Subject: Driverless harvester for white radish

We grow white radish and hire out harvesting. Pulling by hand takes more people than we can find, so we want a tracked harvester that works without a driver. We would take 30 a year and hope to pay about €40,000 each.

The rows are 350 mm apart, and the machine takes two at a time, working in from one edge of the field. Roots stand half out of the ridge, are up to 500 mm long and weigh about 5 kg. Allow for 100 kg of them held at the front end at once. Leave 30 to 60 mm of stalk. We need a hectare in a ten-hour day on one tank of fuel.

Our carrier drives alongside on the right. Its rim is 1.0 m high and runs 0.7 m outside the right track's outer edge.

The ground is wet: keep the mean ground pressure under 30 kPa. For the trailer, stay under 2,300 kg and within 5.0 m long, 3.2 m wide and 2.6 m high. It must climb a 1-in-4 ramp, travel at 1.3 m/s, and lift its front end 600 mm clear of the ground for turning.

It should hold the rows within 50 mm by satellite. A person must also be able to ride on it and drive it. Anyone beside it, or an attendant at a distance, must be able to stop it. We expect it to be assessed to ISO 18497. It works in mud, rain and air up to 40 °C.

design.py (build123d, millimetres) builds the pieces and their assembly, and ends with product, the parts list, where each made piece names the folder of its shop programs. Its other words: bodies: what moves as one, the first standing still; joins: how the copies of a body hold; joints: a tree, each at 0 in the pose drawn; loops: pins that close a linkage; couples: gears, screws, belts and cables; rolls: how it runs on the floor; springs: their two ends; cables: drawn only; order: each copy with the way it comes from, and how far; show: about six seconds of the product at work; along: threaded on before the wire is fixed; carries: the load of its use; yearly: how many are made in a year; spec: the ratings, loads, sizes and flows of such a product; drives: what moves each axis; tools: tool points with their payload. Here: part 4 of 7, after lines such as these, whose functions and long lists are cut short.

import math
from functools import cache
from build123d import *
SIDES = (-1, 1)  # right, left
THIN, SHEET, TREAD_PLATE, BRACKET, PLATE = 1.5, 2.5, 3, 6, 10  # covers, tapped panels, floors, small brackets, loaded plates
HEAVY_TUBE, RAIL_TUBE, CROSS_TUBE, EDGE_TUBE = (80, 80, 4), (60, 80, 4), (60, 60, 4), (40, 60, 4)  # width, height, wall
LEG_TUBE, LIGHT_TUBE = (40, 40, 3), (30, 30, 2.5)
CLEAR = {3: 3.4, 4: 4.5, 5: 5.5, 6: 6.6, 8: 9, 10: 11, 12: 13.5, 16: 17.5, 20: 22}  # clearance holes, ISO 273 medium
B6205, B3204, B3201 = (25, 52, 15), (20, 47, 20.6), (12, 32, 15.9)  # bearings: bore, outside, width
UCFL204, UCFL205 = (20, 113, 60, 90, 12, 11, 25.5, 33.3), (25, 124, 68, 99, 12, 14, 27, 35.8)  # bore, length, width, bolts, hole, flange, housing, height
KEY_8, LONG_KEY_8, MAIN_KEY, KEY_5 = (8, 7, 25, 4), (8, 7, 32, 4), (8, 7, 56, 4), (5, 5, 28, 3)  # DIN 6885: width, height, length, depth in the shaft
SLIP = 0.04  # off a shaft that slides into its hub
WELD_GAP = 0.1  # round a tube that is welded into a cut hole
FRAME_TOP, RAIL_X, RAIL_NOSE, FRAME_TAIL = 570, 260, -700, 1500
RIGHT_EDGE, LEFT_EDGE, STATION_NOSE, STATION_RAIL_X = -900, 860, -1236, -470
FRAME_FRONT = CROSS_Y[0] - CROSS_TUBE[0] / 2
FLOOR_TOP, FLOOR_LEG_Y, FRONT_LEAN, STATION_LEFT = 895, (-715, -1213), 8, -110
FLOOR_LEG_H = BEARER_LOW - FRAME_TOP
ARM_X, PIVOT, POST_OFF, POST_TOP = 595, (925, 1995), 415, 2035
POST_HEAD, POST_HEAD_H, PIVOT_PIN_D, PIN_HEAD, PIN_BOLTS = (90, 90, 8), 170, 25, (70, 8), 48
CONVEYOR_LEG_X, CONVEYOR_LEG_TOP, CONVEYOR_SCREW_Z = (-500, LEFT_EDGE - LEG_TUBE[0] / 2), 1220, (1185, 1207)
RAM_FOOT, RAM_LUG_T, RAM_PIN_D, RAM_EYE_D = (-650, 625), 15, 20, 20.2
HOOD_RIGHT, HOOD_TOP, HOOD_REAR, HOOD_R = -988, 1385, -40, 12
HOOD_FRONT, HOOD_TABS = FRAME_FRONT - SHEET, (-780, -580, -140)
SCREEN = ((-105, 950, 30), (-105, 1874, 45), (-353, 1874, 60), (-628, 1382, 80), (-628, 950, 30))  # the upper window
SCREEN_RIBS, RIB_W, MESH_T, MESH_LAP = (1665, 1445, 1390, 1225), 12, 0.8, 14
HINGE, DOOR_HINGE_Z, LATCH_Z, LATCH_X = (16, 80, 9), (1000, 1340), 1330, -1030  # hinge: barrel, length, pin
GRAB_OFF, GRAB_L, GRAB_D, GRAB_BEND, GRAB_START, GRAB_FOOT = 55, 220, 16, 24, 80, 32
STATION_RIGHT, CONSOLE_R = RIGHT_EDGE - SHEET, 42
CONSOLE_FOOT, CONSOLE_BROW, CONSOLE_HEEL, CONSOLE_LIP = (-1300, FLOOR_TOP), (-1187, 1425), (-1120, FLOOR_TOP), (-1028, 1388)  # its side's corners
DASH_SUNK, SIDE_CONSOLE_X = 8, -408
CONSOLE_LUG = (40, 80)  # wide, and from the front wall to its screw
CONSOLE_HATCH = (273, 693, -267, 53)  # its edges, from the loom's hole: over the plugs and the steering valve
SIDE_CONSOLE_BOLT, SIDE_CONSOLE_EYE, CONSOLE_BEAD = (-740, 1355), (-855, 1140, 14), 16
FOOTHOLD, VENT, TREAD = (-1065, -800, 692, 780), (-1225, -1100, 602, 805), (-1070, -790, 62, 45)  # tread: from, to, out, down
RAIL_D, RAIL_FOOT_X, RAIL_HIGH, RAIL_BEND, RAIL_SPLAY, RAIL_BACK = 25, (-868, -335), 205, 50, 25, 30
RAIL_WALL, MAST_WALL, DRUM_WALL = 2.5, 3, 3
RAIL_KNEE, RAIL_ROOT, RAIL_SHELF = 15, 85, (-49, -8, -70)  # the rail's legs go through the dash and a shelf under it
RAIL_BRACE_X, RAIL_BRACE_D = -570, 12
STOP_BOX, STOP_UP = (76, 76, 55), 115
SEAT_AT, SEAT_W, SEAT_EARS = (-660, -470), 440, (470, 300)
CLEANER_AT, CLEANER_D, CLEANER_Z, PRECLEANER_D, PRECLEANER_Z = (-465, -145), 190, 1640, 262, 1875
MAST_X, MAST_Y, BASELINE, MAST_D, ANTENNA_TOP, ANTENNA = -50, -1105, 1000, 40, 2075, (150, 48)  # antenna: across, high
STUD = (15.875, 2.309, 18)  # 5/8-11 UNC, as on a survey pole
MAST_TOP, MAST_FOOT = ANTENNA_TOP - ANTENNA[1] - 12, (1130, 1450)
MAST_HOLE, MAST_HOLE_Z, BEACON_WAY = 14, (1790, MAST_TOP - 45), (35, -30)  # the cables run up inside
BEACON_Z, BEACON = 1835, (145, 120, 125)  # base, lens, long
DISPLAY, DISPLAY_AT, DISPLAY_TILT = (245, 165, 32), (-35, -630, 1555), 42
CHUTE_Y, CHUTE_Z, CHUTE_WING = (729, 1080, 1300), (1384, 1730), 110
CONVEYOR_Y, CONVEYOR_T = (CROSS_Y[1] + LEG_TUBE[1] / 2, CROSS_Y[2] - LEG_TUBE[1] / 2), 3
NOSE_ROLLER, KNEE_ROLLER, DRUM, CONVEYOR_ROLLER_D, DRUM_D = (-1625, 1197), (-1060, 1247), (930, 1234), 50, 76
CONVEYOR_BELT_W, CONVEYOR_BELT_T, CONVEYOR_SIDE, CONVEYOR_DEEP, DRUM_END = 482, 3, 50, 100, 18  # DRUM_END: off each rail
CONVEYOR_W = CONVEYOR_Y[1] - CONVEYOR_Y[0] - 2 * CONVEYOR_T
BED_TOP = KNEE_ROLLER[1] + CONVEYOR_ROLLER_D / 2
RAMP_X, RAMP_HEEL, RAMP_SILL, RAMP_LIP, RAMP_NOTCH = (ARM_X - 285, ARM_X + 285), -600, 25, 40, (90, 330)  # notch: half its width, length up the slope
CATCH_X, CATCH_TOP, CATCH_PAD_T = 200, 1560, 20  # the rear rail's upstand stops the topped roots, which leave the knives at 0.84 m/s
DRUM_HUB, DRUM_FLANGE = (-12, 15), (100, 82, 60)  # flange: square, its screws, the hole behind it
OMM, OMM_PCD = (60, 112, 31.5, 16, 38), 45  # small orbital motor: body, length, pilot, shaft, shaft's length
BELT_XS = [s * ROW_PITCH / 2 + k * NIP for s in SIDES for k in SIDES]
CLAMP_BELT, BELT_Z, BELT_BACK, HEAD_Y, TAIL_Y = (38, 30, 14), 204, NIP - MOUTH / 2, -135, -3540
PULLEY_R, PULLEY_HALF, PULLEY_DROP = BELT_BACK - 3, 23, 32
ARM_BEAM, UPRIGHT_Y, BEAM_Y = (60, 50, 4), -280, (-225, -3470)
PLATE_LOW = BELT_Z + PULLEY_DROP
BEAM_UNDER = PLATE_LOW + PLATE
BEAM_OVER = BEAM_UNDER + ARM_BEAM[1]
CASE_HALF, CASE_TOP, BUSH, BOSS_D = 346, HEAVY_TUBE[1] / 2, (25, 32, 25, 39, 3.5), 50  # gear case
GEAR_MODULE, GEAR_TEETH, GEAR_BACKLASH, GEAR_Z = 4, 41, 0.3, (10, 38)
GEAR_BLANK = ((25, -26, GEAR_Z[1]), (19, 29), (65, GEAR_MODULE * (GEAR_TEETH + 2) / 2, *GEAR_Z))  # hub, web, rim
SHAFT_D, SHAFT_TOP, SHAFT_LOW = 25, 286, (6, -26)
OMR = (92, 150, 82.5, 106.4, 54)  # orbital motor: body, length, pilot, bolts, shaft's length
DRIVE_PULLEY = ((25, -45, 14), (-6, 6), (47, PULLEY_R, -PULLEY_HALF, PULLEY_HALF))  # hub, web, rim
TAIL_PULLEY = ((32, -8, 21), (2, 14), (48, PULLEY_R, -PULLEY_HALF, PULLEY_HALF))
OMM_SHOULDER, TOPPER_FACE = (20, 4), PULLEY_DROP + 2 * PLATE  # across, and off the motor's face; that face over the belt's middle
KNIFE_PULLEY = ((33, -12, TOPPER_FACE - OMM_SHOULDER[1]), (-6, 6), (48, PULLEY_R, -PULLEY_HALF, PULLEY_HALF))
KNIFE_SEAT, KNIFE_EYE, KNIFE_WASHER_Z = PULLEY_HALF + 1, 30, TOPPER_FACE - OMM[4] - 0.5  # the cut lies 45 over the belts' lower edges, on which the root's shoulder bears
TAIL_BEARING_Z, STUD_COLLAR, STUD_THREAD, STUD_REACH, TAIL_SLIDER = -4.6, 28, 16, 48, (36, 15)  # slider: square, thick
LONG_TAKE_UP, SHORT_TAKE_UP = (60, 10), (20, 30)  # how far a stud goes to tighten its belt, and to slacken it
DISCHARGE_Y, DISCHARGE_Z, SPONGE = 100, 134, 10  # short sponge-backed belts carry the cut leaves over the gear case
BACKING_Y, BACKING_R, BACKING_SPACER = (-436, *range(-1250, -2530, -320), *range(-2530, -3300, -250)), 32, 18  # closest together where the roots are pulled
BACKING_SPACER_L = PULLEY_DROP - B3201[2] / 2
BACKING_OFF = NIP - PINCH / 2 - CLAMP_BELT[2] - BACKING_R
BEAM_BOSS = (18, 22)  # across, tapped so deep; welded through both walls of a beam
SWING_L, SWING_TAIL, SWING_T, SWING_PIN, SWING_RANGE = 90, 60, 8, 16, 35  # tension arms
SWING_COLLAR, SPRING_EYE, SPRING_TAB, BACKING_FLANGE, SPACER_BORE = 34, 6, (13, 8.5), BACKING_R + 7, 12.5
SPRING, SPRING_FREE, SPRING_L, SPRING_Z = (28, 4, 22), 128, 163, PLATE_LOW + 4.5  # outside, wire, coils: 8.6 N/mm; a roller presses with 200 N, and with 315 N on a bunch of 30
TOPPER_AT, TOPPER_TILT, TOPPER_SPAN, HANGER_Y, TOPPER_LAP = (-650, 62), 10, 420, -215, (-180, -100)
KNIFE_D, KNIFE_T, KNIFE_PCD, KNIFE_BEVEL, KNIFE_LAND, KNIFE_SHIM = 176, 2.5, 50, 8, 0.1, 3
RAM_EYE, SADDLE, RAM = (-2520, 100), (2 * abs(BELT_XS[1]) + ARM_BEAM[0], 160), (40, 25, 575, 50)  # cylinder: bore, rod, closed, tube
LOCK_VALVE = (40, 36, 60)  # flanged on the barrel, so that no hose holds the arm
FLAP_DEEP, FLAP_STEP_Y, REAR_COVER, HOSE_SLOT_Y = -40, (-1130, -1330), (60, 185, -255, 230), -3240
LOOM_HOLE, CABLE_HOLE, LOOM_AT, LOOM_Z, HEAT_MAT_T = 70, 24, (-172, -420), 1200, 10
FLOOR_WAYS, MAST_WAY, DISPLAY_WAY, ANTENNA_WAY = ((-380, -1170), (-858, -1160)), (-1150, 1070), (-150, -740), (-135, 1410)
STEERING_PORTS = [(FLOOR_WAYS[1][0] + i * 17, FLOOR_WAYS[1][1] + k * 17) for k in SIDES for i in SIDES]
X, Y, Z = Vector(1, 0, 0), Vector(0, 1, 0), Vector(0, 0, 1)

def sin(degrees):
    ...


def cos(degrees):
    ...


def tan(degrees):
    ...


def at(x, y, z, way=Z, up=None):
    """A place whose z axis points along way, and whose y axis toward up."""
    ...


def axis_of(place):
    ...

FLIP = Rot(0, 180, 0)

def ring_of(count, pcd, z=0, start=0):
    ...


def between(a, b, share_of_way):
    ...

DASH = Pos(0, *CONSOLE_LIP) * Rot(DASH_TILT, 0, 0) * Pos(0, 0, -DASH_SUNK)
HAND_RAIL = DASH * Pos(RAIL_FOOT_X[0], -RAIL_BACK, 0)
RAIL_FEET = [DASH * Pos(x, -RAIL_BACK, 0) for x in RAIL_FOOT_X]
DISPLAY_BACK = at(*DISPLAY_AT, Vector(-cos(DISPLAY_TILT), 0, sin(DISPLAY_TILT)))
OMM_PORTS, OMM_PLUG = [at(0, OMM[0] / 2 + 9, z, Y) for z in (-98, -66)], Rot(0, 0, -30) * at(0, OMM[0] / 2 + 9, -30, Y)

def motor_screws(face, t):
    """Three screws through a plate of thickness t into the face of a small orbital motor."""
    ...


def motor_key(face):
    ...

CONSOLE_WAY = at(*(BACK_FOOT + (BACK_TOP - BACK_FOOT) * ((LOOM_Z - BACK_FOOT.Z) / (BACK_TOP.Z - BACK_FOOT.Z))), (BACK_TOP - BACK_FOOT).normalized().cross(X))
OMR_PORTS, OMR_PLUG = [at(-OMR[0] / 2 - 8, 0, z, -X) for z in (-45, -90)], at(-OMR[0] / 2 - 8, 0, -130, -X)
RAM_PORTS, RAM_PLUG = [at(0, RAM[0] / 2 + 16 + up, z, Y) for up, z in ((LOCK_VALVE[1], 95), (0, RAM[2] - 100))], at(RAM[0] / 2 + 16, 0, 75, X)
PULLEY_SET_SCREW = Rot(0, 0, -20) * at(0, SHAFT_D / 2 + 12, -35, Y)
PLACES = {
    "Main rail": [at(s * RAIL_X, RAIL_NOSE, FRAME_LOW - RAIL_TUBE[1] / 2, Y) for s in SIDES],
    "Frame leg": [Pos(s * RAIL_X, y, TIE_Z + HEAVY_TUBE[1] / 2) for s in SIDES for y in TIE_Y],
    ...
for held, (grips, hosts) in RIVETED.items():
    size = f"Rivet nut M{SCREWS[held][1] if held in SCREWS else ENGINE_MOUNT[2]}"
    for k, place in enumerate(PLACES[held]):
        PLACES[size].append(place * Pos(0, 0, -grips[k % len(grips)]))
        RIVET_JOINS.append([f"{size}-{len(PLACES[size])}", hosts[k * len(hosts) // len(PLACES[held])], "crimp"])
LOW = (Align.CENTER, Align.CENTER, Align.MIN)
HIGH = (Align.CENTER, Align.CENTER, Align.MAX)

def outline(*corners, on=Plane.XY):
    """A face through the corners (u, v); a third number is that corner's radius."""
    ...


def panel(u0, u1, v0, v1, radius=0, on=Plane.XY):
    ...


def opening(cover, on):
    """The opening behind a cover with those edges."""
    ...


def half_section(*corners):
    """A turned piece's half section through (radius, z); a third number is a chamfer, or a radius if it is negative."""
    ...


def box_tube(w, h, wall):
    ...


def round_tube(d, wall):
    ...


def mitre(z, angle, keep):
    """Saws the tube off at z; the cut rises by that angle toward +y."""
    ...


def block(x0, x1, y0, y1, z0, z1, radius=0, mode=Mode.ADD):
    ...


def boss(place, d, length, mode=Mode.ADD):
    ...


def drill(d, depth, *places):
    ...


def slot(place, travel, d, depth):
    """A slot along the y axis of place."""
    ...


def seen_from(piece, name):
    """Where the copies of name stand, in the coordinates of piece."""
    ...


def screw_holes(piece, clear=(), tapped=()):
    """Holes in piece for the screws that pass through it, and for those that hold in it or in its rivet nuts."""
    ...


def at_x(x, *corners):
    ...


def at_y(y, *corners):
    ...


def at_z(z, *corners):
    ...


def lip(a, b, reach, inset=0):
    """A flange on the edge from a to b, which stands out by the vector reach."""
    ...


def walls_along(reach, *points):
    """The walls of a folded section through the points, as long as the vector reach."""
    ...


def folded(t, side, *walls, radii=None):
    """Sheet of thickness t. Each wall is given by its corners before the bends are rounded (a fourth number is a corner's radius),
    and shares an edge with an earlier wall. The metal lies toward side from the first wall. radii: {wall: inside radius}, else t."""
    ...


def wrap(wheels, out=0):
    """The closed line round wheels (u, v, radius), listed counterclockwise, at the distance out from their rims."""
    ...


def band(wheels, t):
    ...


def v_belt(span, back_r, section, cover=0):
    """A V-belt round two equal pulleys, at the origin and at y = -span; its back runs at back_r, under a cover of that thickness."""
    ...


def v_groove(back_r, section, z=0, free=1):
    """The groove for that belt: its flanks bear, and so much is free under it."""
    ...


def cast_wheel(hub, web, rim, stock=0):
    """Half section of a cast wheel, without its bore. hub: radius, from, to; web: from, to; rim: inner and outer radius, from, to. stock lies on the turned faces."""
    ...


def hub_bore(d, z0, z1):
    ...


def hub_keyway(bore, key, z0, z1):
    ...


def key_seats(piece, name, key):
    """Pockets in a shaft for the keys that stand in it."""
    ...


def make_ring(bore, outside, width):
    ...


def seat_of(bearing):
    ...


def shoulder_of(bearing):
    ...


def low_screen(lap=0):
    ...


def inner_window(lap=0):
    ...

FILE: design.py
@cache
def make_screen_ribs():
    with BuildPart() as ribs:
        with BuildSketch():
            add(outline(*SCREEN))
            with BuildSketch(mode=Mode.SUBTRACT):
                add(outline(*SCREEN))
                offset(amount=-RIB_W)
                with Locations(*[(0, z) for z in SCREEN_RIBS]):
                    Rectangle(2000, RIB_W, mode=Mode.SUBTRACT)
        extrude(amount=THIN)
    return ribs.part


@cache
def make_upper_mesh():
    with BuildPart() as mesh:
        with BuildSketch():
            add(outline(*SCREEN))
            offset(amount=MESH_LAP)
        extrude(amount=MESH_T)
    return mesh.part


@cache
def make_lower_mesh():
    with BuildPart() as mesh:
        extrude(low_screen(MESH_LAP), MESH_T)
    return mesh.part


@cache
def make_inner_mesh():
    with BuildPart() as mesh:
        extrude(inner_window(MESH_LAP), MESH_T)
    return mesh.part


GRAB_PATH = ((0, 0, 0), (0, 0, GRAB_OFF), (0, GRAB_L, GRAB_OFF), (0, GRAB_L, 0))
RAIL_SPAN = RAIL_FOOT_X[1] - RAIL_FOOT_X[0]
RAIL_PATH = at_y(0, (0, -RAIL_ROOT), (0, RAIL_HIGH), (RAIL_SPAN - (RAIL_HIGH - RAIL_KNEE) * tan(RAIL_SPLAY), RAIL_HIGH), (RAIL_SPAN, RAIL_KNEE), (RAIL_SPAN, -RAIL_ROOT))


@cache
def make_grab_handle():
    with BuildPart() as handle:
        with BuildLine():
            FilletPolyline(*GRAB_PATH, radius=GRAB_BEND)
        with BuildSketch():
            Circle(GRAB_D / 2)
        sweep()
    return handle.part


@cache
def make_grab_handle_foot():
    return make_ring(GRAB_D + 4 * WELD_GAP, GRAB_FOOT, BRACKET)


@cache
def make_hinge_half(with_pin):
    r, half, pin = HINGE[0] / 2, HINGE[1] / 2, HINGE[2] / 2
    with BuildPart() as part:
        if with_pin:
            revolve(half_section((0, -half), (r, -half, -5), (r, 0), (pin, 0), (pin, 29, 1), (0, 29)), Axis.Z)
            block(0, r - 1, -r, -pin - 1, 5 - half, 0)  # the nose that is welded on
        else:
            revolve(half_section((0, half), (r, half, -5), (r, 0), (pin + 0.1, 0), (pin + 0.1, 30), (0, 30)), Axis.Z)
            block(1 - r, 0, -r, -pin - 1, 0, half - 5)
    return part.part


@cache
def make_door_latch():
    with BuildPart() as latch:
        block(-60, 10, -20, 20, 0, 2, 5)
        extrude(outline((-66, 16), (-40, 12), (-30, 2), (8, 2), (8, 20), (-40, 19), (-66, 20), on=Plane.XZ), 7, both=True)  # lever
        with BuildSketch(Plane.XY.offset(6)):
            add(outline((0, -4), (40, -4), (62, -16), (80, -16, 4), (80, 16, 4), (62, 16), (40, 4), (0, 4)))
            add(outline((46, 0), (63, -11), (75, -11), (75, 11), (63, 11)), mode=Mode.SUBTRACT)
        extrude(amount=5)  # bail
        screw_holes("Door latch", clear=["Latch screw"])
    return latch.part


@cache
def make_latch_keeper():
    with BuildPart() as keeper:
        block(66, 100, -20, 20, 0, 2, 5)
        extrude(outline((70, 2), (75, 2), (75, 11), (81, 11), (81, 14), (70, 14), on=Plane.XZ), 8, both=True)
        screw_holes("Latch keeper", clear=["Latch screw"])
    return keeper.part


# Operator's station


@cache
def make_floor():
    x0, x1, front = STATION_RIGHT, STATION_LEFT, CONSOLE_FOOT[0]
    with BuildPart() as floor:
        extrude(outline((x0, HOOD_FRONT - 1), (x0, front, CONSOLE_R), (x1, front, CONSOLE_R), (x1, HOOD_FRONT - 1)), TREAD_PLATE, Z)
        drill(LOOM_HOLE, TREAD_PLATE, *[Pos(*c, TREAD_PLATE) for c in FLOOR_WAYS])
        screw_holes("Floor", clear=["Floor screw", "Console lug screw"], tapped=["Console screw", "Side console screw", "Distributor screw"])
    return floor.part

@cache
def make_step_panel():
    top, low, nose = FLOOR_TOP - TREAD_PLATE, FRAME_TOP + 2, FLOOR_LEG_Y[1] - LEG_TUBE[1] / 2 - 2
    with BuildPart() as part:
        with BuildSketch():
            add(outline((HOOD_FRONT - 3, low, 6), (HOOD_FRONT - 3, top), (nose - (top - low) * tan(FRONT_LEAN), top), (nose, low, 6)))
            y0, y1, z0, z1 = FOOTHOLD
            add(outline((y0, z0, 6), (y1, z0, 6), (y1, z1, 40), (y0, z1, 40)), mode=Mode.SUBTRACT)
            add(panel(VENT[0] + 35, VENT[1] - 20, VENT[2] + 20, VENT[3] - 20, 10), mode=Mode.SUBTRACT)
        extrude(amount=SHEET)
        screw_holes("Step panel", clear=["Step panel screw"], tapped=["Vent screw", "Door catch screw"])
    return part.part


@cache
def make_foot_tread():
    y0, y1, out, down = TREAD
    w = y1 - y0
    with BuildPart() as tread:
        add(folded(SHEET, -Z, at_z(0, (0, 0), (0, w), (-out, w), (-out, 0)), lip((-out, 0, 0), (-out, w, 0), -Z * down, 3), *[lip((0, y, 0), (3 - out, y, 0), -Z * down) for y in (0, w)]))
    return tread.part


@cache
def make_vent_mesh():
    y0, y1, z0, z1 = VENT
    with BuildPart() as mesh:
        extrude(outline((y0 + 14, z0, 15), (y1, z0, 15), (y1, z1, 15), (y0 - 14, z1, 15)), MESH_T, Z)
        screw_holes("Vent mesh", clear=["Vent screw"])
    return mesh.part


@cache
def make_door_catch():
    with BuildPart() as catch:
        Cylinder(38, 20, align=LOW)
        boss(Pos(-8, 16, 20), 26, 36)
        extrude(Face(wrap([(-8, 16, 9), (-28, -66, 7)])).moved(Pos(0, 0, 46)), 10, Z)
        boss(Pos(-28, -66, 46), 18, 28)
        screw_holes("Door catch", clear=["Door catch screw"])
    return catch.part


@cache
def make_nose_panel():
    x0, x1, top = RIGHT_EDGE + 2, STATION_RAIL_X + LEG_TUBE[0] / 2 + 4, (FLOOR_TOP - FRAME_TOP - 8) / cos(FRONT_LEAN)
    with BuildPart() as part:
        add(folded(THIN, Z, at_z(0, (x0, 8, 4), (x1, 8), (x1, top), (x0, top, 4)), lip((x1, 8, 0), (x1, FLOOR_LEG_H - 6, 0), -Z * 25)))
        screw_holes("Nose panel", clear=["Nose panel screw"])
    return part.part


@cache
def make_console_shell():
    corners = ((CONSOLE_FOOT[0], FLOOR_TOP + 1), CONSOLE_BROW, CONSOLE_LIP, (CONSOLE_HEEL[0], FLOOR_TOP + 1))
    with BuildPart() as shell:
        add(folded(SHEET, Y, lip(*at_x(STATION_RIGHT, *corners[:2]), X * (STATION_LEFT - STATION_RIGHT)), at_x(STATION_RIGHT, *corners), at_x(STATION_LEFT, *corners), radii={1: CONSOLE_R, 2: CONSOLE_R}))
        drill(CABLE_HOLE, SHEET, at(STATION_LEFT, *MAST_WAY, X))
        screw_holes("Console shell", clear=["Steering valve screw"], tapped=["Mast screw"])
    return shell.part


@cache
def make_console_back():
    x0, x1 = STATION_RIGHT + SHEET, STATION_LEFT - SHEET
    on_dash = lambda x, y, *r: (*(DASH * Pos(x, y, 0)).position, *r)
    deep, lip_at, foot = math.dist(CONSOLE_BROW, CONSOLE_LIP) - 5, on_dash(x0, -3), (x0, CONSOLE_HEEL[0] - 2, FLOOR_TOP + SHEET)
    with BuildPart() as back:
        add(folded(SHEET, -Y, lip(lip_at, foot, X * (x1 - x0)), [on_dash(x0, -3), on_dash(x1, -3), on_dash(x1, -deep, CONSOLE_R), on_dash(x0, -deep, CONSOLE_R)], lip(foot, (SIDE_CONSOLE_X - 36, *foot[1:]), Y * 50)))
        drill(RAIL_D + 2 * WELD_GAP, SHEET, *RAIL_FEET)
        extrude(opening(CONSOLE_HATCH, Plane(CONSOLE_WAY)), SHEET, -axis_of(CONSOLE_WAY), mode=Mode.SUBTRACT)
        drill(56, SHEET, PLACES["Joystick"][0])
        drill(22, SHEET, *PLACES["Lifter switch"], *PLACES["Key switch"])
        drill(CABLE_HOLE, SHEET, HAND_RAIL * Pos(35, -35, 0))
        drill(LOOM_HOLE, SHEET, CONSOLE_WAY)
        screw_holes("Console back", clear=["Console screw"], tapped=["Joystick screw", "Switch screw", "Hatch screw"])
    return back.part


@cache
def make_console_hatch():
    with BuildPart() as hatch:
        extrude(panel(*CONSOLE_HATCH, 10), THIN)
        screw_holes("Console hatch", clear=["Hatch screw"])
    return hatch.part


@cache
def make_console_bead():
    """The band round the console's top edge."""
    foot = (CONSOLE_FOOT[0], FLOOR_TOP + 1)
    down = (Vector(0, *foot) - Vector(0, *CONSOLE_BROW)).normalized() * CONSOLE_BEAD
    brow = [Vector(x, *CONSOLE_BROW) for x in (STATION_RIGHT, STATION_LEFT)]
    with BuildPart() as bead:
        add(folded(THIN, -Y, lip(*brow, down), *[lip(corner, (corner.X, *CONSOLE_LIP), down) for corner in brow], radii=dict.fromkeys((1, 2), CONSOLE_R + SHEET)))
    return bead.part


@cache
def make_console_lug():
    wide, reach = CONSOLE_LUG
    with BuildPart() as lug:
        extrude(outline((-wide / 2, -reach), (wide / 2, -reach), (wide / 2, 16, 6), (-wide / 2, 16, 6)), PLATE, Z)
        screw_holes("Console lug", tapped=["Console lug screw"])
    return lug.part


def side_console_front(z):
    return between(CONSOLE_HEEL, CONSOLE_LIP, (z - FLOOR_TOP) / (CONSOLE_LIP[1] - FLOOR_TOP))[0] + 2


@cache
def make_side_console():
    x, rear, low = SIDE_CONSOLE_X, HOOD_FRONT - 1, FLOOR_TOP + SHEET
    with BuildPart() as console:
        add(folded(SHEET, X, at_x(x, (rear, low), (rear, HOOD_TOP), (side_console_front(HOOD_TOP), HOOD_TOP), (side_console_front(low), low)),
                   lip((x, rear, HOOD_TOP), (x, side_console_front(HOOD_TOP), HOOD_TOP), X * (STATION_LEFT - x)), lip((x, rear - 40, low), (x, CONSOLE_HEEL[0] + 160, low), -X * 32)))
        drill(40, SHEET, PLACES["Hand lever"][0])
        drill(CABLE_HOLE, SHEET, Pos(*DISPLAY_WAY, HOOD_TOP))
        drill(SIDE_CONSOLE_EYE[2], SHEET, at(x, *SIDE_CONSOLE_EYE[:2], -X))
        screw_holes("Side console", clear=["Side console screw", "Cleat screw"], tapped=["Hand lever screw"])
    return console.part


@cache
def make_side_console_cleat():
    y, z = SIDE_CONSOLE_BOLT
    with BuildPart() as cleat:
        extrude(outline((y - 15, z - 15, 5), (HOOD_FRONT, z - 15), (HOOD_FRONT, z + 15), (y - 15, z + 15, 5)), BRACKET)
        screw_holes("Side console cleat", tapped=["Cleat screw"])
    return cleat.part


@cache
def make_side_console_wall():
    top = HOOD_TOP - SHEET
    with BuildPart() as wall:
        extrude(outline((HOOD_FRONT - 1, FLOOR_TOP), (HOOD_FRONT - 1, top), (side_console_front(top), top), (side_console_front(FLOOR_TOP), FLOOR_TOP)), THIN, Z)
    return wall.part


@cache
def make_steering_valve():
    with BuildPart() as valve:
        extrude(outline((-1110, 1120), (-1095, 1345), (-1155, 1345), (-1190, 1200), (-1190, 1120), on=Plane.YZ), 70, X)
        boss(at(70, -1145, 1170, X), 45, 70)
        boss(at(70, -1130, 1290, X), 45, 70)
        for x, y in STEERING_PORTS:
            boss(at(x - RIGHT_EDGE, y, 1108), 20, 12)  # ports G1/4
        screw_holes("Steering valve", tapped=["Steering valve screw"])
    return valve.part


@cache
def make_hand_rail():
    with BuildPart() as rail:
        with BuildLine():
            FilletPolyline(*RAIL_PATH, radius=RAIL_BEND)
        with BuildSketch(Plane.XY.offset(RAIL_PATH[0][2])):
            add(round_tube(RAIL_D, RAIL_WALL))
        sweep()
    return rail.part


@cache
def make_rail_shelf():
    with BuildPart() as shelf:
        extrude(panel(STATION_RIGHT + SHEET, STATION_LEFT - SHEET, *RAIL_SHELF[:2]), BRACKET, -Z)
        drill(RAIL_D + 4 * WELD_GAP, RAIL_ROOT, *[Pos(x, -RAIL_BACK) for x in RAIL_FOOT_X])
    return shelf.part


@cache
def make_rail_brace():
    with BuildPart() as brace:
        extrude(round_tube(RAIL_BRACE_D, THIN), RAIL_HIGH - RAIL_D / 2)
    return brace.part


@cache
def make_stop_plate():
    with BuildPart() as plate:
        extrude(panel(-15, 52, -34, 34, 4), TREAD_PLATE)
        screw_holes("Stop plate", clear=["Stop box screw"])
    return plate.part


@cache
def make_stop_box():
    w, h, deep = STOP_BOX
    with BuildPart() as box:
        block(-w / 2, w / 2, -h / 2, h / 2, 0, deep, 5)
        boss(at(15, -h / 2, 25, -Y), 20, 16)  # gland
        screw_holes("Emergency stop box", tapped=["Stop box screw"])
    return box.part


@cache
def make_stop_button():
    with BuildPart() as button:
        revolve(half_section((0, 0), (11, 0), (11, 10), (16, 10), (16, 22, -5), (0, 22)), Axis.Z)
    return button.part


@cache
def make_joystick():
    with BuildPart() as stick:
        block(-52, 52, -52, 52, 0, 5, 10)
        revolve(half_section((0, -55), (27, -55), (27, 5), (45, 5), (44, 16), (34, 18), (33, 28), (24, 30), (22, 42), (11, 46), (11, 56), (18, 66), (19, 145, -8), (0, 145)), Axis.Z)
        screw_holes("Joystick", clear=["Joystick screw"])
    return stick.part


@cache
def make_lifter_switch():
    with BuildPart() as switch:
        block(-32, 32, -16, 16, 0, 5, 6)
        revolve(half_section((0, -30), (10, -30), (10, 14), (4, 18), (4, 55), (0, 55)), Axis.Z)
        with Locations((0, 0, 62)):
            Sphere(15)
        screw_holes("Lifter switch", clear=["Switch screw"])
    return switch.part


@cache
def make_key_switch():
    with BuildPart() as switch:
        block(-32, 32, -16, 16, 0, 5, 6)
        boss(Pos(0, 0, -30), 20, 42)
        block(-11, 11, -2, 2, 12, 34, 1.5)  # the key
        screw_holes("Key switch", clear=["Switch screw"])
    return switch.part


@cache
def make_hand_lever():
    with BuildPart() as lever:
        block(-28, 28, -72, 72, 0, 5, 8)
        block(-22, 22, -48, 48, 5, 32, 12)
        boss(Pos(0, 0, -45), 38, 45)
        with Locations(Pos(0, 0, 25) * Rot(-14, 0, 0)):
            Cylinder(7, 150, align=LOW)
        boss(Pos(0, 0, 25) * Rot(-14, 0, 0) * Pos(0, 0, 140), 28, 75)
        screw_holes("Hand lever", clear=["Hand lever screw"])
    return lever.part


@cache
def make_seat():
    half = SEAT_W / 2
    with BuildPart() as cushion:
        block(-half, half, -220, 170, 50, 140, 70)
        fillet(cushion.edges().group_by(Axis.Z)[-1], 38)
        fillet(cushion.edges().group_by(Axis.Z)[0], 22)
        block(-135, 135, -170, 120, 128, 141, 30, Mode.SUBTRACT)  # the sitting panel between its bolsters
    with BuildPart() as back:
        extrude(outline((-half + 5, 0, 30), (half - 5, 0, 30), (half - 35, 340, 70), (35 - half, 340, 70)), 85, Z)
        fillet(back.edges().group_by(Axis.Z)[-1], 28)
        fillet(back.edges().group_by(Axis.Z)[0], 20)
        block(-125, 125, 60, 170, 77, 86, 20, Mode.SUBTRACT)
        block(-120, 120, 180, 295, 77, 86, 20, Mode.SUBTRACT)
    with BuildPart() as seat:
        add(cushion.part)
        add(Pos(0, 175, 75) * Rot(80, 0, 0) * back.part)
        for s in SIDES:
            block(s * 150 - 18, s * 150 + 18, -175, 175, 0, 52)  # slide rails
            block(-SEAT_EARS[0] / 2 - 14, SEAT_EARS[0] / 2 + 14, s * SEAT_EARS[1] / 2 - 16, s * SEAT_EARS[1] / 2 + 16, 0, 4, 6)
        screw_holes("Seat", clear=["Seat screw"])
    return seat.part


@cache
def make_air_cleaner():
    z = CLEANER_Z - HOOD_TOP
    with BuildPart() as cleaner:
        boss(at(-160, 0, z, X), CLEANER_D, 340)
        fillet(cleaner.edges().filter_by(GeomType.CIRCLE), 25)
        block(-190, 210, -30, 30, 0, 4, 8)
        for x in (-110, 130):
            block(x - 4, x + 4, -30, 30, 4, z)
        boss(Pos(0, 0, -25), 70, z)  # to the engine
        boss(Pos(0, 0, z), 100, PRECLEANER_Z - CLEANER_Z + 30)
        screw_holes("Air cleaner", clear=["Air cleaner screw"])
    return cleaner.part


@cache
def make_precleaner_bowl():
    r = PRECLEANER_D / 2
    with BuildPart() as bowl:
        revolve(half_section((50, -30), (55, -30), (55, 0), (r - 16, 0, -8), (r - 12, 38), (r - 5, 42), (r - 2, 100), (r - 6, 100), (r - 18, 4), (55, 4), (55, 60), (46, 60), (46, 30), (50, 30)), Axis.Z)
        block(-50, 50, -6, 6, 50, 60)  # the bridge that carries the lid's stud
        boss(Pos(0, 0, 60), 8, 100)
        block(-11, 11, 52, 71, -28, -8)
        block(-2, 2, 45, 71, -30, -2, mode=Mode.SUBTRACT)  # the neck is slit, and clamps on the pipe
        screw_holes("Precleaner bowl", tapped=["Precleaner screw"])
        drill(CLEAR[6], 10, *seen_from("Precleaner bowl", "Precleaner screw"))
    return bowl.part


@cache
def make_precleaner_lid():
    r = PRECLEANER_D / 2
    with BuildPart() as lid:
        revolve(half_section((r - 6, 100), (r, 100), (r, 112), (r - 8, 136, -14), (16, 142), (4.5, 142), (4.5, 138), (r - 14, 132, -10)), Axis.Z)
    return lid.part


@cache
def make_wing_nut():
    with BuildPart() as nut:
        Cone(8, 6.4, 10.4, align=LOW)
        for s in SIDES:
            extrude(outline((s * 5, 3.7), (s * 7.4, 3.7), (s * 15.6, 10.4), (s * 20, 18.4), (s * 13.6, 20.8), (s * 5, 10.4), on=Plane.XZ), 1.6, both=True)
        Cylinder(4, 10.4, align=LOW, mode=Mode.SUBTRACT)
    return nut.part


# Masts, beacon and screen


@cache
def make_front_mast():
    with BuildPart() as mast:
        extrude(round_tube(MAST_D, MAST_WALL), MAST_TOP - MAST_FOOT[0])
        drill(MAST_HOLE, 6, *[at(0, MAST_D / 2, z - MAST_FOOT[0], Y) for z in MAST_HOLE_Z])
    return mast.part


@cache
def make_rear_mast():
    with BuildPart() as mast:
        extrude(round_tube(MAST_D, MAST_WALL), MAST_TOP - MAST_FOOT[1])
        drill(MAST_HOLE, 6, at(0, MAST_D / 2, MAST_HOLE_Z[1] - MAST_FOOT[1], Y))
    return mast.part


@cache
def make_mast_lug():
    wall = STATION_LEFT - MAST_X
    with BuildPart() as lug:
        add(folded(BRACKET, -Z, at_z(0, (wall, -65), (wall, -20), (-24, 29, 14), (29, 29, 24), (29, -34, 24)), lip((wall, -65, 0), (wall, -20, 0), -Z * 40), radii={1: 1.5 * BRACKET}))
        drill(MAST_D + 2 * WELD_GAP, BRACKET, Pos())
        screw_holes("Mast lug", clear=["Mast screw"])
    return lug.part


@cache
def make_mast_plug():
    r, spigot = MAST_D / 2, MAST_D / 2 - MAST_WALL - 0.2
    with BuildPart() as plug:
        revolve(half_section((0, -12), (spigot, -12, 1), (spigot, 0), (r, 0), (r, 12, 1), (STUD[0] / 2, 12), (STUD[0] / 2, 12 + STUD[2], 1.5), (0, 12 + STUD[2])), Axis.Z)
    return plug.part


@cache
def make_antenna():
    r, h = ANTENNA[0] / 2, ANTENNA[1]
    with BuildPart() as antenna:
        revolve(half_section((STUD[0] / 2, 0), (22, 0), (30, 12), (r - 6, 22), (r, 26), (r, 31), (r - 18, h - 6, -40), (r - 50, h, -40), (0, h), (0, 22), (STUD[0] / 2, 22)), Axis.Z)
        boss(Pos(0, 48, 0), 12, 24)  # TNC socket
    return antenna.part


@cache
def make_beacon_plate():
    with BuildPart() as plate:
        Cylinder(BEACON[0] / 2 - 6, TREAD_PLATE, align=LOW)
        drill(MAST_HOLE, TREAD_PLATE, Pos(*BEACON_WAY, TREAD_PLATE))
        screw_holes("Beacon plate", clear=["Beacon screw"])
    return plate.part


@cache
def make_beacon_base():
    with BuildPart() as base:
        revolve(half_section((0, 0), (BEACON[0] / 2, 0), (BEACON[0] / 2, 10), (BEACON[1] / 2 + 3, 24), (0, 24)), Axis.Z)
        screw_holes("Beacon base", tapped=["Beacon screw"])
    return base.part


@cache
def make_beacon_lens():
    r = BEACON[1] / 2
    with BuildPart() as lens:
        revolve(half_section((0, 24), (r, 24), (r - 4, BEACON[2], -12), (10, BEACON[2]), (10, BEACON[2] - 3), (0, BEACON[2] - 3)), Axis.Z)
    return lens.part


@cache
def make_display_bracket():
    on_back = lambda v: (DISPLAY_BACK * Pos(0, v, 0)).position - Y * 50
    low, high = on_back(-62), on_back(52)
    foot = Vector(low.X - 85, low.Y, HOOD_TOP + TREAD_PLATE)
    with BuildPart() as bracket:
        add(folded(TREAD_PLATE, -Z, *walls_along(Y * 100, foot - X * 60, foot, Vector(low.X, low.Y, low.Z - 35), low, high)))
        screw_holes("Display bracket", clear=["Display bracket screw", "Display screw"])
    return bracket.part


@cache
def make_touch_screen():
    w, h, t = DISPLAY
    with BuildPart() as screen:
        block(-w / 2, w / 2, -h / 2, h / 2, 0, t, 12)
        block(12 - w / 2, w / 2 - 12, 12 - h / 2, h / 2 - 12, t - 2, t, 2, Mode.SUBTRACT)
        screw_holes("Touch screen", tapped=["Display screw"])
    return screen.part


@cache
def make_touch_glass():
    w, h, t = DISPLAY
    with BuildPart() as glass:
        block(13.5 - w / 2, w / 2 - 13.5, 13.5 - h / 2, h / 2 - 13.5, t - 2, t - 0.5, 2)
    return glass.part


@cache
def make_leaf_chute():
    side, (front, knee, rear) = POST_OFF - HEAVY_TUBE[0] / 2, CHUTE_Y
    plan = [(-side, front), (-side, knee), (CHUTE_WING - side, rear), (side - CHUTE_WING, rear), (side, knee), (side, front)]
    with BuildPart() as chute:
        add(folded(THIN, X, *walls_along(Z * (CHUTE_Z[1] - CHUTE_Z[0]), *at_z(0, *plan))))
        screw_holes("Leaf chute", clear=["Chute screw"])
    return chute.part


# Cross conveyor


def conveyor_rail(step_x, end_top):
    """A side rail; under the arm, from step_x on, its top lies at end_top."""
    top, drop = BED_TOP + CONVEYOR_SIDE, KNEE_ROLLER[1] - NOSE_ROLLER[1]
    tip, end = NOSE_ROLLER[0] - 32, DRUM[0] + 56
    return outline((tip, top - drop - CONVEYOR_DEEP, 6), (KNEE_ROLLER[0], top - CONVEYOR_DEEP), (CONVEYOR_LEG_X[0] - 60, top - CONVEYOR_DEEP), (CONVEYOR_LEG_X[0] - 25, DRUM[1] - 62), (end, DRUM[1] - 62, 10),
                   (end, end_top, 10), (step_x, end_top, 10), (step_x - 40, top, 10), (KNEE_ROLLER[0], top), (tip, top - drop, 6))


def take_up_slot():
    slot(Pos(*NOSE_ROLLER, CONVEYOR_T) * Rot(0, 0, 90), 20, CLEAR[8], CONVEYOR_T)


@cache
def make_conveyor_front_rail():
    with BuildPart() as rail:
        extrude(conveyor_rail(RAMP_X[0], BED_TOP + RAMP_SILL), CONVEYOR_T, Z)
        take_up_slot()
        block(DRUM[0] - 16, DRUM[0] + 80, DRUM[1] - 16, DRUM[1] + 16, 0, CONVEYOR_T, 15, Mode.SUBTRACT)  # the drum slides in from the end
        screw_holes("Conveyor front rail", clear=["Conveyor roller screw", "Drum bearing screw"], tapped=["Conveyor screw", "Root ramp screw"])
    return rail.part


@cache
def make_conveyor_rear_rail():
    with BuildPart() as rail:
        extrude(conveyor_rail(CATCH_X, CATCH_TOP), CONVEYOR_T, Z)
        take_up_slot()
        drill(DRUM_FLANGE[2], CONVEYOR_T, Pos(*DRUM, CONVEYOR_T))
        screw_holes("Conveyor rear rail", clear=["Conveyor roller screw"], tapped=["Conveyor screw", "Drum flange screw"])
    return rail.part


def slider_bed(length):
    return folded(THIN, -Z, lip((0, 0, 0), (length, 0, 0), Y * CONVEYOR_W), *[lip((0, y, 0), (length, y, 0), -Z * 25) for y in (0, CONVEYOR_W)])


@cache
def make_conveyor_bed():
    with BuildPart() as bed:
        add(slider_bed(DRUM[0] - KNEE_ROLLER[0] - 85))
    return bed.part


@cache
def make_conveyor_nose_bed():
    with BuildPart() as bed:
        add(slider_bed(KNEE_ROLLER[0] - NOSE_ROLLER[0] - 70))
    return bed.part


@cache
def make_roller_spindle():
    with BuildPart() as spindle:
        Cylinder(7.5, CONVEYOR_W, align=LOW)
        screw_holes("Conveyor roller spindle", tapped=["Conveyor roller screw"])
    return spindle.part


@cache
def make_conveyor_roller():
    with BuildPart() as roller:
        extrude(Plane.XY.offset(5) * round_tube(CONVEYOR_ROLLER_D, CONVEYOR_ROLLER_D / 2 - 7.55), CONVEYOR_W - 10)
    return roller.part


@cache
def make_drum_tube():
    with BuildPart() as drum:
        extrude(round_tube(DRUM_D, DRUM_WALL), CONVEYOR_W - 2 * DRUM_END)
    return drum.part


@cache
def make_drum_stub():
    plug, journal = DRUM_D / 2 - DRUM_WALL - WELD_GAP, UCFL204[0] / 2 - SLIP / 2
    with BuildPart() as stub:
        revolve(half_section((0, -12), (plug, -12, 1), (plug, 3), (journal, 3), (journal, DRUM_END + 38, 1), (0, DRUM_END + 38)), Axis.Z)
    return stub.part


@cache
def make_drum_hub():
    plug, bore = DRUM_D / 2 - DRUM_WALL - WELD_GAP, OMM[3] / 2
    with BuildPart() as hub:
        revolve(half_section((bore, DRUM_HUB[0], 0.5), (plug, DRUM_HUB[0]), (plug, DRUM_HUB[1], 1), (bore, DRUM_HUB[1])), Axis.Z)
        hub_keyway(OMM[3], KEY_5, *DRUM_HUB)
    return hub.part


@cache
def make_drum_motor_flange():
    with BuildPart() as flange:
        with BuildSketch():
            RectangleRounded(DRUM_FLANGE[0], DRUM_FLANGE[0], 10)
            Circle(OMM[2] / 2 + 0.15, mode=Mode.SUBTRACT)
        extrude(amount=CONVEYOR_T)
        screw_holes("Drum motor flange", clear=["Conveyor motor screw", "Drum flange screw"])
    return flange.part


@cache
def make_small_motor():
    (body, length, pilot, _, _), shaft = OMM, OMM_SHOULDER[0]
    with BuildPart() as motor:
        revolve(half_section((0, -length), (body / 2, -length, 3), (body / 2, -72), (body / 2 - 2, -72), (body / 2 - 2, -56), (body / 2, -56), (body / 2, 0, 1), (pilot / 2, 0), (pilot / 2, 2.5),
                             (shaft / 2 + 0.05, 2.5), (shaft / 2 + 0.05, -19.95), (14.05, -19.95), (14.05, -50.05), (0, -50.05)), Axis.Z)
        for port in OMM_PORTS:
            boss(port * FLIP, 24, 14)  # ports G3/8, ISO 1179
        boss(OMM_PLUG * FLIP, 12, 14)
        drill(6, 16, *motor_screws(Pos(), 0))
    return motor.part


@cache
def make_small_motor_shaft():
    with BuildPart() as shaft:
        boss(Pos(0, 0, -50), OMM[3] - SLIP, 50 + OMM[4])
        boss(Pos(0, 0, -50), 28, 30)  # the journal, shut in the body
        boss(Pos(0, 0, -50), OMM_SHOULDER[0], 50 + OMM_SHOULDER[1])
        drill(6, 16, Pos(0, 0, OMM[4]))
        with BuildSketch(Plane(motor_key(Pos()))):
            SlotOverall(KEY_5[2] + 0.2, KEY_5[0])
        extrude(amount=KEY_5[1], mode=Mode.SUBTRACT)
    return shaft.part


@cache
def make_conveyor_belt():
    with BuildPart() as belt:
        extrude(band([(*NOSE_ROLLER, CONVEYOR_ROLLER_D / 2), (*DRUM, DRUM_D / 2), (*KNEE_ROLLER, CONVEYOR_ROLLER_D / 2)], CONVEYOR_BELT_T), CONVEYOR_BELT_W / 2, both=True)
    return belt.part


@cache
def make_catch_pad():
    with BuildPart() as pad:
        extrude(panel(CATCH_X, DRUM[0] + 40, BED_TOP + 10, CATCH_TOP, 10), CATCH_PAD_T)
    return pad.part


@cache
def make_root_ramp():
    """It rises from the frame's front edge, and lays the hanging roots of both rows over, onto the belt."""
    top, knee, heel, toe = (Vector(0, *c) for c in ((CONVEYOR_Y[0], BED_TOP + RAMP_SILL), (CONVEYOR_Y[0], BED_TOP - 4), (RAMP_HEEL, FRAME_TOP), (FRAME_FRONT + 6, FRAME_TOP)))
    w, uphill, (half, notch) = RAMP_X[1] - RAMP_X[0], (knee - heel).normalized(), RAMP_NOTCH
    face = Plane(heel + X * w / 2, x_dir=X, z_dir=X.cross(uphill))
    with BuildPart() as ramp:
        add(folded(SHEET, -Y, *walls_along(X * w, top, knee, heel, toe), *[lip(knee + X * x, heel + X * x, face.z_dir * RAMP_LIP, 70) for x in (0, w)]))
        extrude(panel(-half, half, -notch, notch, 20, face), 100, both=True, mode=Mode.SUBTRACT)  # for the cylinder's foot and its hoses
        screw_holes("Root ramp", clear=["Root ramp screw", "Ramp foot screw"])
    return ramp.part


# Arm frame: MIG welded


@cache
def make_gear_case_tube():
    with BuildPart() as tube:
        extrude(box_tube(*HEAVY_TUBE), CASE_HALF, both=True)
        screw_holes("Gear case tube", tapped=["Motor plate screw"])
    return tube.part


@cache
def make_gear_case_end():
    with BuildPart() as end:
        extrude(panel(UPRIGHT_Y - CASE_TOP, REAR_COVER[0] + 35, -CASE_TOP, CASE_TOP, 6), PLATE)
        drill(BOSS_D + 2 * WELD_GAP, PLATE, Pos(0, 0, PLATE))
        drill(18, PLATE, Pos(HEAD_Y, -8, PLATE))  # for the key of the gears' set screws
        screw_holes("Gear case end", tapped=["Flap screw", "Rear cover screw"])
    return end.part


@cache
def make_pivot_boss():
    with BuildPart() as part:
        revolve(half_section((seat_of(BUSH), 0, 0.5), (BOSS_D / 2, 0, 1), (BOSS_D / 2, -40, 1), (seat_of(BUSH), -40)), Axis.Z)
    return part.part


@cache
def make_pivot_bush():
    bore, outside, length, flange, flange_t = BUSH
    with BuildPart() as bush:
        revolve(half_section((bore / 2, flange_t), (flange / 2, flange_t), (flange / 2, 0), (outside / 2, 0), (outside / 2, flange_t - length, 0.5), (bore / 2, flange_t - length)), Axis.Z)
    return bush.part


@cache
def make_pivot_pin():
    r, length = PIVOT_PIN_D / 2 - 0.1, POST_HEAD[0] + 32
    with BuildPart() as pin:
        revolve(half_section((0, -length), (r, -length, 1.5), (r, 0), (PIN_HEAD[0] / 2, 0), (PIN_HEAD[0] / 2, PIN_HEAD[1], 1), (0, PIN_HEAD[1])), Axis.Z)
        screw_holes("Pivot pin", clear=["Pivot pin screw"])
    return pin.part


@cache
def make_drive_plate():
    with BuildPart() as plate:
        extrude(panel(-CASE_HALF, CASE_HALF, UPRIGHT_Y - CASE_TOP + 5, 20, 8), PLATE)
        drill(SHAFT_D + 15, PLATE, *[Pos(x, HEAD_Y, PLATE) for x in BELT_XS])
        screw_holes("Drive plate", tapped=["Head bearing screw"])
    return plate.part


@cache
def make_upright():
    with BuildPart() as upright:
        extrude(box_tube(*ARM_BEAM), PLATE_LOW - CASE_TOP - PLATE)
    return upright.part


@cache
def make_head_plate():
    with BuildPart() as plate:
        extrude(panel(-38, 38, UPRIGHT_Y - HEAD_Y - 35, 70, 12), PLATE)
        drill(SHAFT_D + 15, PLATE, Pos(0, 0, PLATE))
        screw_holes("Head plate", tapped=["Head bearing screw"])
    return plate.part


@cache
def make_outer_arm_beam():
    with BuildPart() as beam:
        extrude(box_tube(*ARM_BEAM), BEAM_Y[0] - BEAM_Y[1])
        drill(SWING_PIN, ARM_BEAM[2] + 1, *[at(0, -ARM_BEAM[1] / 2, BEAM_Y[0] - y + SWING_L, -Y) for y in BACKING_Y])
        drill(BEAM_BOSS[0], ARM_BEAM[1], *seen_from("Outer arm beam", "Beam boss")[4:6])
        screw_holes("Outer arm beam", tapped=["Guard screw"])
    return beam.part


@cache
def make_inner_arm_beam():
    with BuildPart() as beam:
        extrude(box_tube(*ARM_BEAM), BEAM_Y[0] - BEAM_Y[1])
        drill(BEAM_BOSS[0], ARM_BEAM[1], *[seen_from("Inner arm beam", "Beam boss")[k] for k in (0, 1, 6, 7)])
        screw_holes("Inner arm beam", tapped=["Guard screw"])
    return beam.part


@cache
def make_beam_boss():
    with BuildPart() as sleeve:
        Cylinder(BEAM_BOSS[0] / 2, ARM_BEAM[1], align=HIGH)
        drill(10, BEAM_BOSS[1], Pos())
    return sleeve.part


def stud_slot(y, tighten, slacken):
    """The slot in which a tail pulley's stud is set at y; it goes toward -y to tension its belt."""
    slot(Pos(0, y + (slacken - tighten) / 2, PLATE), tighten + slacken, STUD_THREAD + 0.5, PLATE)


@cache
def make_tail_plate():
    with BuildPart() as plate:
        extrude(panel(-38, 38, -LONG_TAKE_UP[0] - 22, BEAM_Y[1] - TAIL_Y + 60, 20), PLATE)
        stud_slot(0, *LONG_TAKE_UP)
    return plate.part


@cache
def make_tail_slider():
    with BuildPart() as slider:
        with BuildSketch():
            RectangleRounded(TAIL_SLIDER[0], TAIL_SLIDER[0], 4)
            Circle(STUD_THREAD / 2 + 0.25, mode=Mode.SUBTRACT)
        extrude(amount=TAIL_SLIDER[1])
    return slider.part


@cache
def make_discharge_post():
    with BuildPart() as post:
        extrude(box_tube(*LEG_TUBE), DISCHARGE_Z - PULLEY_DROP - CASE_TOP - 2 * PLATE)
    return post.part


@cache
def make_discharge_plate():
    with BuildPart() as plate:
        extrude(panel(-28, 28, -SHORT_TAKE_UP[0] - 22, DISCHARGE_Y + LEG_TUBE[1] / 2 + 5, 12), PLATE)
        stud_slot(0, *SHORT_TAKE_UP)
    return plate.part


@cache
def make_topper_hanger():
    foot = TOPPER_AT[1] + (PULLEY_DROP + PLATE) / cos(TOPPER_TILT) - HANGER_Y * tan(TOPPER_TILT) - BEAM_UNDER
    with BuildPart() as hanger:
        extrude(box_tube(*LEG_TUBE), foot - 10)
        mitre(foot, -TOPPER_TILT, Keep.TOP)
    return hanger.part


@cache
def make_topper_plate():
    with BuildPart() as plate:
        extrude(panel(-42, 42, -TOPPER_SPAN - 45, TOPPER_LAP[1], 12), PLATE)
        stud_slot(-TOPPER_SPAN, *SHORT_TAKE_UP)
    return plate.part


@cache
def make_topper_motor_pad():
    with BuildPart() as pad:
        with BuildSketch():
            add(panel(-36, 36, TOPPER_LAP[0], 32, 12))
            Circle(OMM[2] / 2 + 0.15, mode=Mode.SUBTRACT)
            add(panel(-11, 11, 0, 40), mode=Mode.SUBTRACT)  # the motor's shaft slides in from behind
        extrude(amount=PLATE)
        screw_holes("Topper motor pad", clear=["Topper motor screw"])
    return pad.part


@cache
def make_roller_lug():
    with BuildPart() as lug:
        extrude(outline((-BACKING_OFF - 18, -25, 4), (20, -18, 14), (20, 18, 14), (-BACKING_OFF - 18, 25, 4)), PLATE, Z)
        drill(SPACER_BORE, PLATE, Pos(0, 0, PLATE))  # a bolt through here holds the spacer while it is welded
    return lug.part


@cache
def make_swing_pin():
    r = SWING_PIN / 2 - 0.05
    with BuildPart() as pin:
        revolve(half_section((0, -17), (5, -17, 1), (5, -0.2), (r, -0.2, 0.3), (r, SWING_T), (SWING_COLLAR / 2, SWING_T), (SWING_COLLAR / 2, PLATE), (r, PLATE), (r, PLATE + 6, 0.5), (0, PLATE + 6)), Axis.Z)
    return pin.part


def spring_tab(y, way):
    """The tongue that a spring's hook goes through, on the edge at y."""
    (x0, x1), tip = (SWING_TAIL + s * SPRING_TAB[0] / 2 for s in SIDES), y + way * SPRING_TAB[1]
    return outline((x0, y - way), (x1, y - way), (x1, tip, 5), (x0, tip, 5))


@cache
def make_spring_lug():
    with BuildPart() as lug:
        with BuildSketch():
            add(outline((-15, 0, 3), (SWING_TAIL + 12, 0, 3), (SWING_TAIL + 12, 22, 8), (-15, 34, 3)))
            add(spring_tab(0, -1))
        extrude(amount=PLATE)
        drill(SPRING_EYE, PLATE, Pos(SWING_TAIL, -0.7, PLATE))
    return lug.part


@cache
def make_tension_arm():
    with BuildPart() as arm:
        with BuildSketch():
            add(Face(wrap([(0, 0, 18), (-BACKING_OFF, SWING_L, 16)])))
            add(panel(0, SWING_TAIL + 12, -12, 12, 3))
            add(spring_tab(12, 1))
        extrude(amount=SWING_T)
        drill(SWING_PIN, SWING_T, Pos(0, 0, SWING_T))
        drill(SPACER_BORE, SWING_T, Pos(-BACKING_OFF, SWING_L, SWING_T))
        drill(SPRING_EYE, SWING_T, Pos(SWING_TAIL, 12, SWING_T))
    return arm.part


@cache
def make_tension_spring():
    with BuildPart() as spring:
        extrude(round_tube(*SPRING[:2]), SPRING_L)  # the room that its coils take
    return spring.part


@cache
def make_backing_roller():
    half, seat, floor, wall = CLAMP_BELT[1] / 2 + 0.5, seat_of(B3201), B3201[2] / 2, BACKING_FLANGE
    with BuildPart() as roller:
        revolve(half_section((seat, -half - 6, 0.5), (wall, -half - 6, 1), (wall, -half - 2), (BACKING_R, -half), (BACKING_R, half), (wall, half + 2), (wall, half + 6, 1), (shoulder_of(B3201), half + 6, 0.5), (shoulder_of(B3201), floor), (seat, floor)), Axis.Z)
    return roller.part


def spacer_tube(length, bore):
    with BuildPart() as spacer:
        extrude(round_tube(BACKING_SPACER, (BACKING_SPACER - bore) / 2), length)
    return spacer.part


@cache
def make_backing_spacer():
    return spacer_tube(BACKING_SPACER_L, 12)


# Clamp belt drive


def head_shaft(name, low):
    r = SHAFT_D / 2 - SLIP / 2
    with BuildPart() as shaft:
        revolve(half_section((0, low), (r, low, 1), (r, SHAFT_TOP, 1), (0, SHAFT_TOP)), Axis.Z)
        key_seats(name, "Drive pulley key", KEY_8)
        key_seats(name, "Gear key", KEY_8)
    return shaft.part


@cache
def make_short_head_shaft():
    return head_shaft("Short head shaft", SHAFT_LOW[0])


@cache
def make_long_head_shaft():
    return head_shaft("Long head shaft", SHAFT_LOW[1])


@cache
def make_gear():
    pitch_r, base_r = GEAR_MODULE * GEAR_TEETH / 2, GEAR_MODULE * GEAR_TEETH / 2 * cos(20)
    root_r, tip_r = pitch_r - 1.25 * GEAR_MODULE, pitch_r + GEAR_MODULE
    involute = lambda r: math.degrees(math.sqrt(max((r / base_r) ** 2 - 1, 0)) - math.acos(min(base_r / r, 1)))
    half_gap = lambda r: 90 / GEAR_TEETH + math.degrees(GEAR_BACKLASH / 2 / pitch_r) + involute(r) - involute(pitch_r)
    flank = lambda s: [(r * cos(half_gap(r)), s * r * sin(half_gap(r))) for r in (root_r, pitch_r - 3, pitch_r, tip_r + 0.5)]
    hub_r, low, high = GEAR_BLANK[0]
    with BuildPart() as gear:
        revolve(cast_wheel(*GEAR_BLANK), Axis.Z)
        with BuildSketch(Plane.XY.offset(GEAR_Z[0])):
            with BuildSketch(mode=Mode.PRIVATE) as gap:
                with BuildLine():
                    Spline(*flank(1))
                    Spline(*flank(-1))
                    Line(flank(1)[0], flank(-1)[0])
                    Line(flank(1)[-1], flank(-1)[-1])
                make_face()
            with PolarLocations(0, GEAR_TEETH, 90):
                add(gap.sketch)
        extrude(amount=GEAR_Z[1] - GEAR_Z[0], dir=Z, mode=Mode.SUBTRACT)
        hub_bore(SHAFT_D, low, high)
        hub_keyway(SHAFT_D, KEY_8, low, high)
        drill(8, hub_r, at(0, hub_r + 3, -8, Y))
    return gear.part

@cache
def make_motor_plate():
    with BuildPart() as plate:
        extrude(panel(-CASE_HALF, CASE_HALF, UPRIGHT_Y - 20, 20, 8), PLATE)
        drill(OMR[2] + 0.3, PLATE, *[Pos(x, HEAD_Y, PLATE) for x in BELT_XS[::3]])
        screw_holes("Motor plate", clear=["Motor plate screw"], tapped=["Clamp motor screw", "Distributor screw"])
    return plate.part


@cache
def make_large_motor():
    body, length, pilot, bolts, _ = OMR
    with BuildPart() as motor:
        extrude(Face(wrap([(0, -bolts / 2, 13), (0, 0, body / 2), (0, bolts / 2, 13), (0, 0, body / 2)])), 15, -Z)
        boss(Pos(), pilot, 6)
        block(-body / 2, body / 2, -38, 38, -length, -15, 20)
        for port in OMR_PORTS:
            boss(port * FLIP, 30, 20)  # ports G1/2
        boss(OMR_PLUG * FLIP, 12, 20)
        drill(SHAFT_D + 0.1, 67, Pos(0, 0, 6))
        screw_holes("Clamp motor", clear=["Clamp motor screw"])
    return motor.part


@cache
def make_large_motor_shaft():
    with BuildPart() as shaft:
        boss(Pos(0, 0, -60), SHAFT_D - SLIP, 60 + OMR[4])
        key_seats("Clamp motor shaft", "Clamp motor key", LONG_KEY_8)
    return shaft.part


@cache
def make_drive_pulley():
    hub_r, low, high = DRIVE_PULLEY[0]
    with BuildPart() as pulley:
        revolve(cast_wheel(*DRIVE_PULLEY), Axis.Z)
        v_groove(BELT_BACK, CLAMP_BELT)
        hub_bore(SHAFT_D, low, high)
        hub_keyway(SHAFT_D, KEY_8, low, high)
        drill(8, hub_r, PULLEY_SET_SCREW * Pos(0, 0, 4))
    return pulley.part


@cache
def make_tail_pulley():
    (_, low, high), seat = TAIL_PULLEY[0], seat_of(B3204)
    floor = TAIL_BEARING_Z + B3204[2]
    with BuildPart() as pulley:
        revolve(cast_wheel(*TAIL_PULLEY), Axis.Z)
        v_groove(BELT_BACK, CLAMP_BELT)
        revolve(half_section((0, low), (seat + 0.5, low), (seat, low + 0.5), (seat, floor), (shoulder_of(B3204), floor), (shoulder_of(B3204), high), (0, high)), Axis.Z, mode=Mode.SUBTRACT)
    return pulley.part


@cache
def make_tail_stud():
    r, seat, low, shoulder = STUD_THREAD / 2, B3204[0] / 2, TAIL_BEARING_Z, TAIL_BEARING_Z + B3204[2]
    with BuildPart() as stud:
        revolve(half_section((0, low - 21), (r, low - 21, 1.2), (r, low + 4), (seat, low + 4, 0.5), (seat, shoulder), (STUD_COLLAR / 2, shoulder), (STUD_COLLAR / 2, PULLEY_DROP), (r, PULLEY_DROP), (r, PULLEY_DROP + STUD_REACH, 1.2), (0, PULLEY_DROP + STUD_REACH)), Axis.Z)
    return stud.part


@cache
def make_clamp_belt():
    wide, narrow, deep = CLAMP_BELT
    pulleys = [(0, y - HEAD_Y, BELT_BACK - deep) for y in (HEAD_Y, TAIL_Y)]
    path = wrap([*pulleys, *[(BACKING_OFF, y - HEAD_Y, BACKING_R) for y in (BACKING_Y[-1], BACKING_Y[0])]])
    start = Plane(path @ 0, x_dir=path @ 0, z_dir=path % 0)
    with BuildPart() as belt:
        sweep(outline((0, -narrow / 2), (deep, -wide / 2), (deep, wide / 2), (0, narrow / 2), on=start), path)
    return belt.part


@cache
def make_discharge_belt():
    return v_belt(DISCHARGE_Y - HEAD_Y, BELT_BACK, CLAMP_BELT, SPONGE)


# Topper


@cache
def make_topping_belt():
    return v_belt(TOPPER_SPAN, BELT_BACK, CLAMP_BELT)


@cache
def make_knife_pulley():
    (hub_r, low, high), pilot = KNIFE_PULLEY[0], KNIFE_EYE / 2 - 0.15
    with BuildPart() as pulley:
        revolve(cast_wheel(*KNIFE_PULLEY), Axis.Z)
        revolve(half_section((pilot, KNIFE_SEAT), (hub_r + 5, KNIFE_SEAT), (hub_r + 5, high), (pilot - 1, high), (pilot, high - 1)), Axis.Z, mode=Mode.SUBTRACT)  # the knife's seat and pilot
        v_groove(BELT_BACK, CLAMP_BELT)
        hub_bore(OMM[3], low, high)
        drill(26, KNIFE_WASHER_Z - low, Pos(0, 0, KNIFE_WASHER_Z))
        hub_keyway(OMM[3], KEY_5, KNIFE_WASHER_Z, high)
        drill(6, 16, *ring_of(4, KNIFE_PCD, KNIFE_SEAT, 45))
    return pulley.part


def knife_holes(t):
    drill(KNIFE_EYE, t, Pos(0, 0, t))
    drill(CLEAR[6], t, *ring_of(4, KNIFE_PCD, t, 45))


@cache
def make_knife_shim():
    with BuildPart() as shim:
        Cylinder(KNIFE_PULLEY[0][0], KNIFE_SHIM, align=LOW)
        knife_holes(KNIFE_SHIM)
    return shim.part


@cache
def make_disc_knife():
    r = KNIFE_D / 2
    with BuildPart() as knife:
        revolve(half_section((0, 0), (r, 0), (r, KNIFE_LAND), (r - KNIFE_BEVEL, KNIFE_T), (0, KNIFE_T)), Axis.Z)
        knife_holes(KNIFE_T)
    return knife.part


# Lift cylinder


@cache
def make_saddle():
    with BuildPart() as saddle:
        extrude(panel(-SADDLE[0] / 2, SADDLE[0] / 2, -SADDLE[1] / 2, SADDLE[1] / 2, 8), RAM_LUG_T)
        screw_holes("Saddle", clear=["Saddle screw"])
    return saddle.part


@cache
def make_cylinder_head_lug():
    top = BEAM_OVER - RAM_EYE[1]
    with BuildPart() as lug:
        with BuildSketch():
            add(outline((-70, top), (-24, -23, 20), (24, -23, 20), (70, top)))
            Circle(RAM_EYE_D / 2, mode=Mode.SUBTRACT)
        extrude(amount=RAM_LUG_T)
    return lug.part


def fork(way):
    """A cylinder's fork at the origin, its neck toward way."""
    boss(at(-22.5, 0, 0, X), 42, 45)
    block(-22.5, 22.5, -18, 18, *sorted((0, way * 56)))
    block(-RAM_LUG_T / 2 - 0.5, RAM_LUG_T / 2 + 0.5, -30, 30, *sorted((-way * 30, way * 48)), mode=Mode.SUBTRACT)
    drill(RAM_EYE_D, 45, at(22.5, 0, 0, X))


@cache
def make_cylinder_barrel():
    bore, rod, closed, tube = RAM
    with BuildPart() as barrel:
        fork(1)
        revolve(half_section((0, 52), (tube / 2, 52, 2), (tube / 2, closed - 58, 2), (rod / 2 + 0.05, closed - 58), (rod / 2 + 0.05, closed - 88), (bore / 2, closed - 88), (bore / 2, 62), (0, 62)), Axis.Z)
        with Locations(RAM_PORTS[0].position - Y * (LOCK_VALVE[1] / 2 + 13)):
            Box(*LOCK_VALVE)
        for port in RAM_PORTS:
            boss(port * FLIP, 21, 14)  # ports G1/4
        boss(RAM_PLUG * FLIP, 12, 14)
    return barrel.part


@cache
def make_cylinder_rod():
    bore, rod, closed, _ = RAM
    with BuildPart() as part:
        fork(-1)
        revolve(half_section((0, -52), (rod / 2, -52), (rod / 2, 86 - closed), (bore / 2 - 0.05, 86 - closed), (bore / 2 - 0.05, 62 - closed), (0, 62 - closed)), Axis.Z)
    return part.part


@cache
def make_cylinder_pin():
    with BuildPart() as pin:
        revolve(half_section((0, 0), (RAM_PIN_D / 2, 0), (RAM_PIN_D / 2, -46, 0.5), (8, -46), (8, -68, 1), (0, -68)), Axis.Z)
        with BuildSketch():
            RegularPolygon(15, 6, major_radius=False)
        extrude(amount=8)
    return pin.part
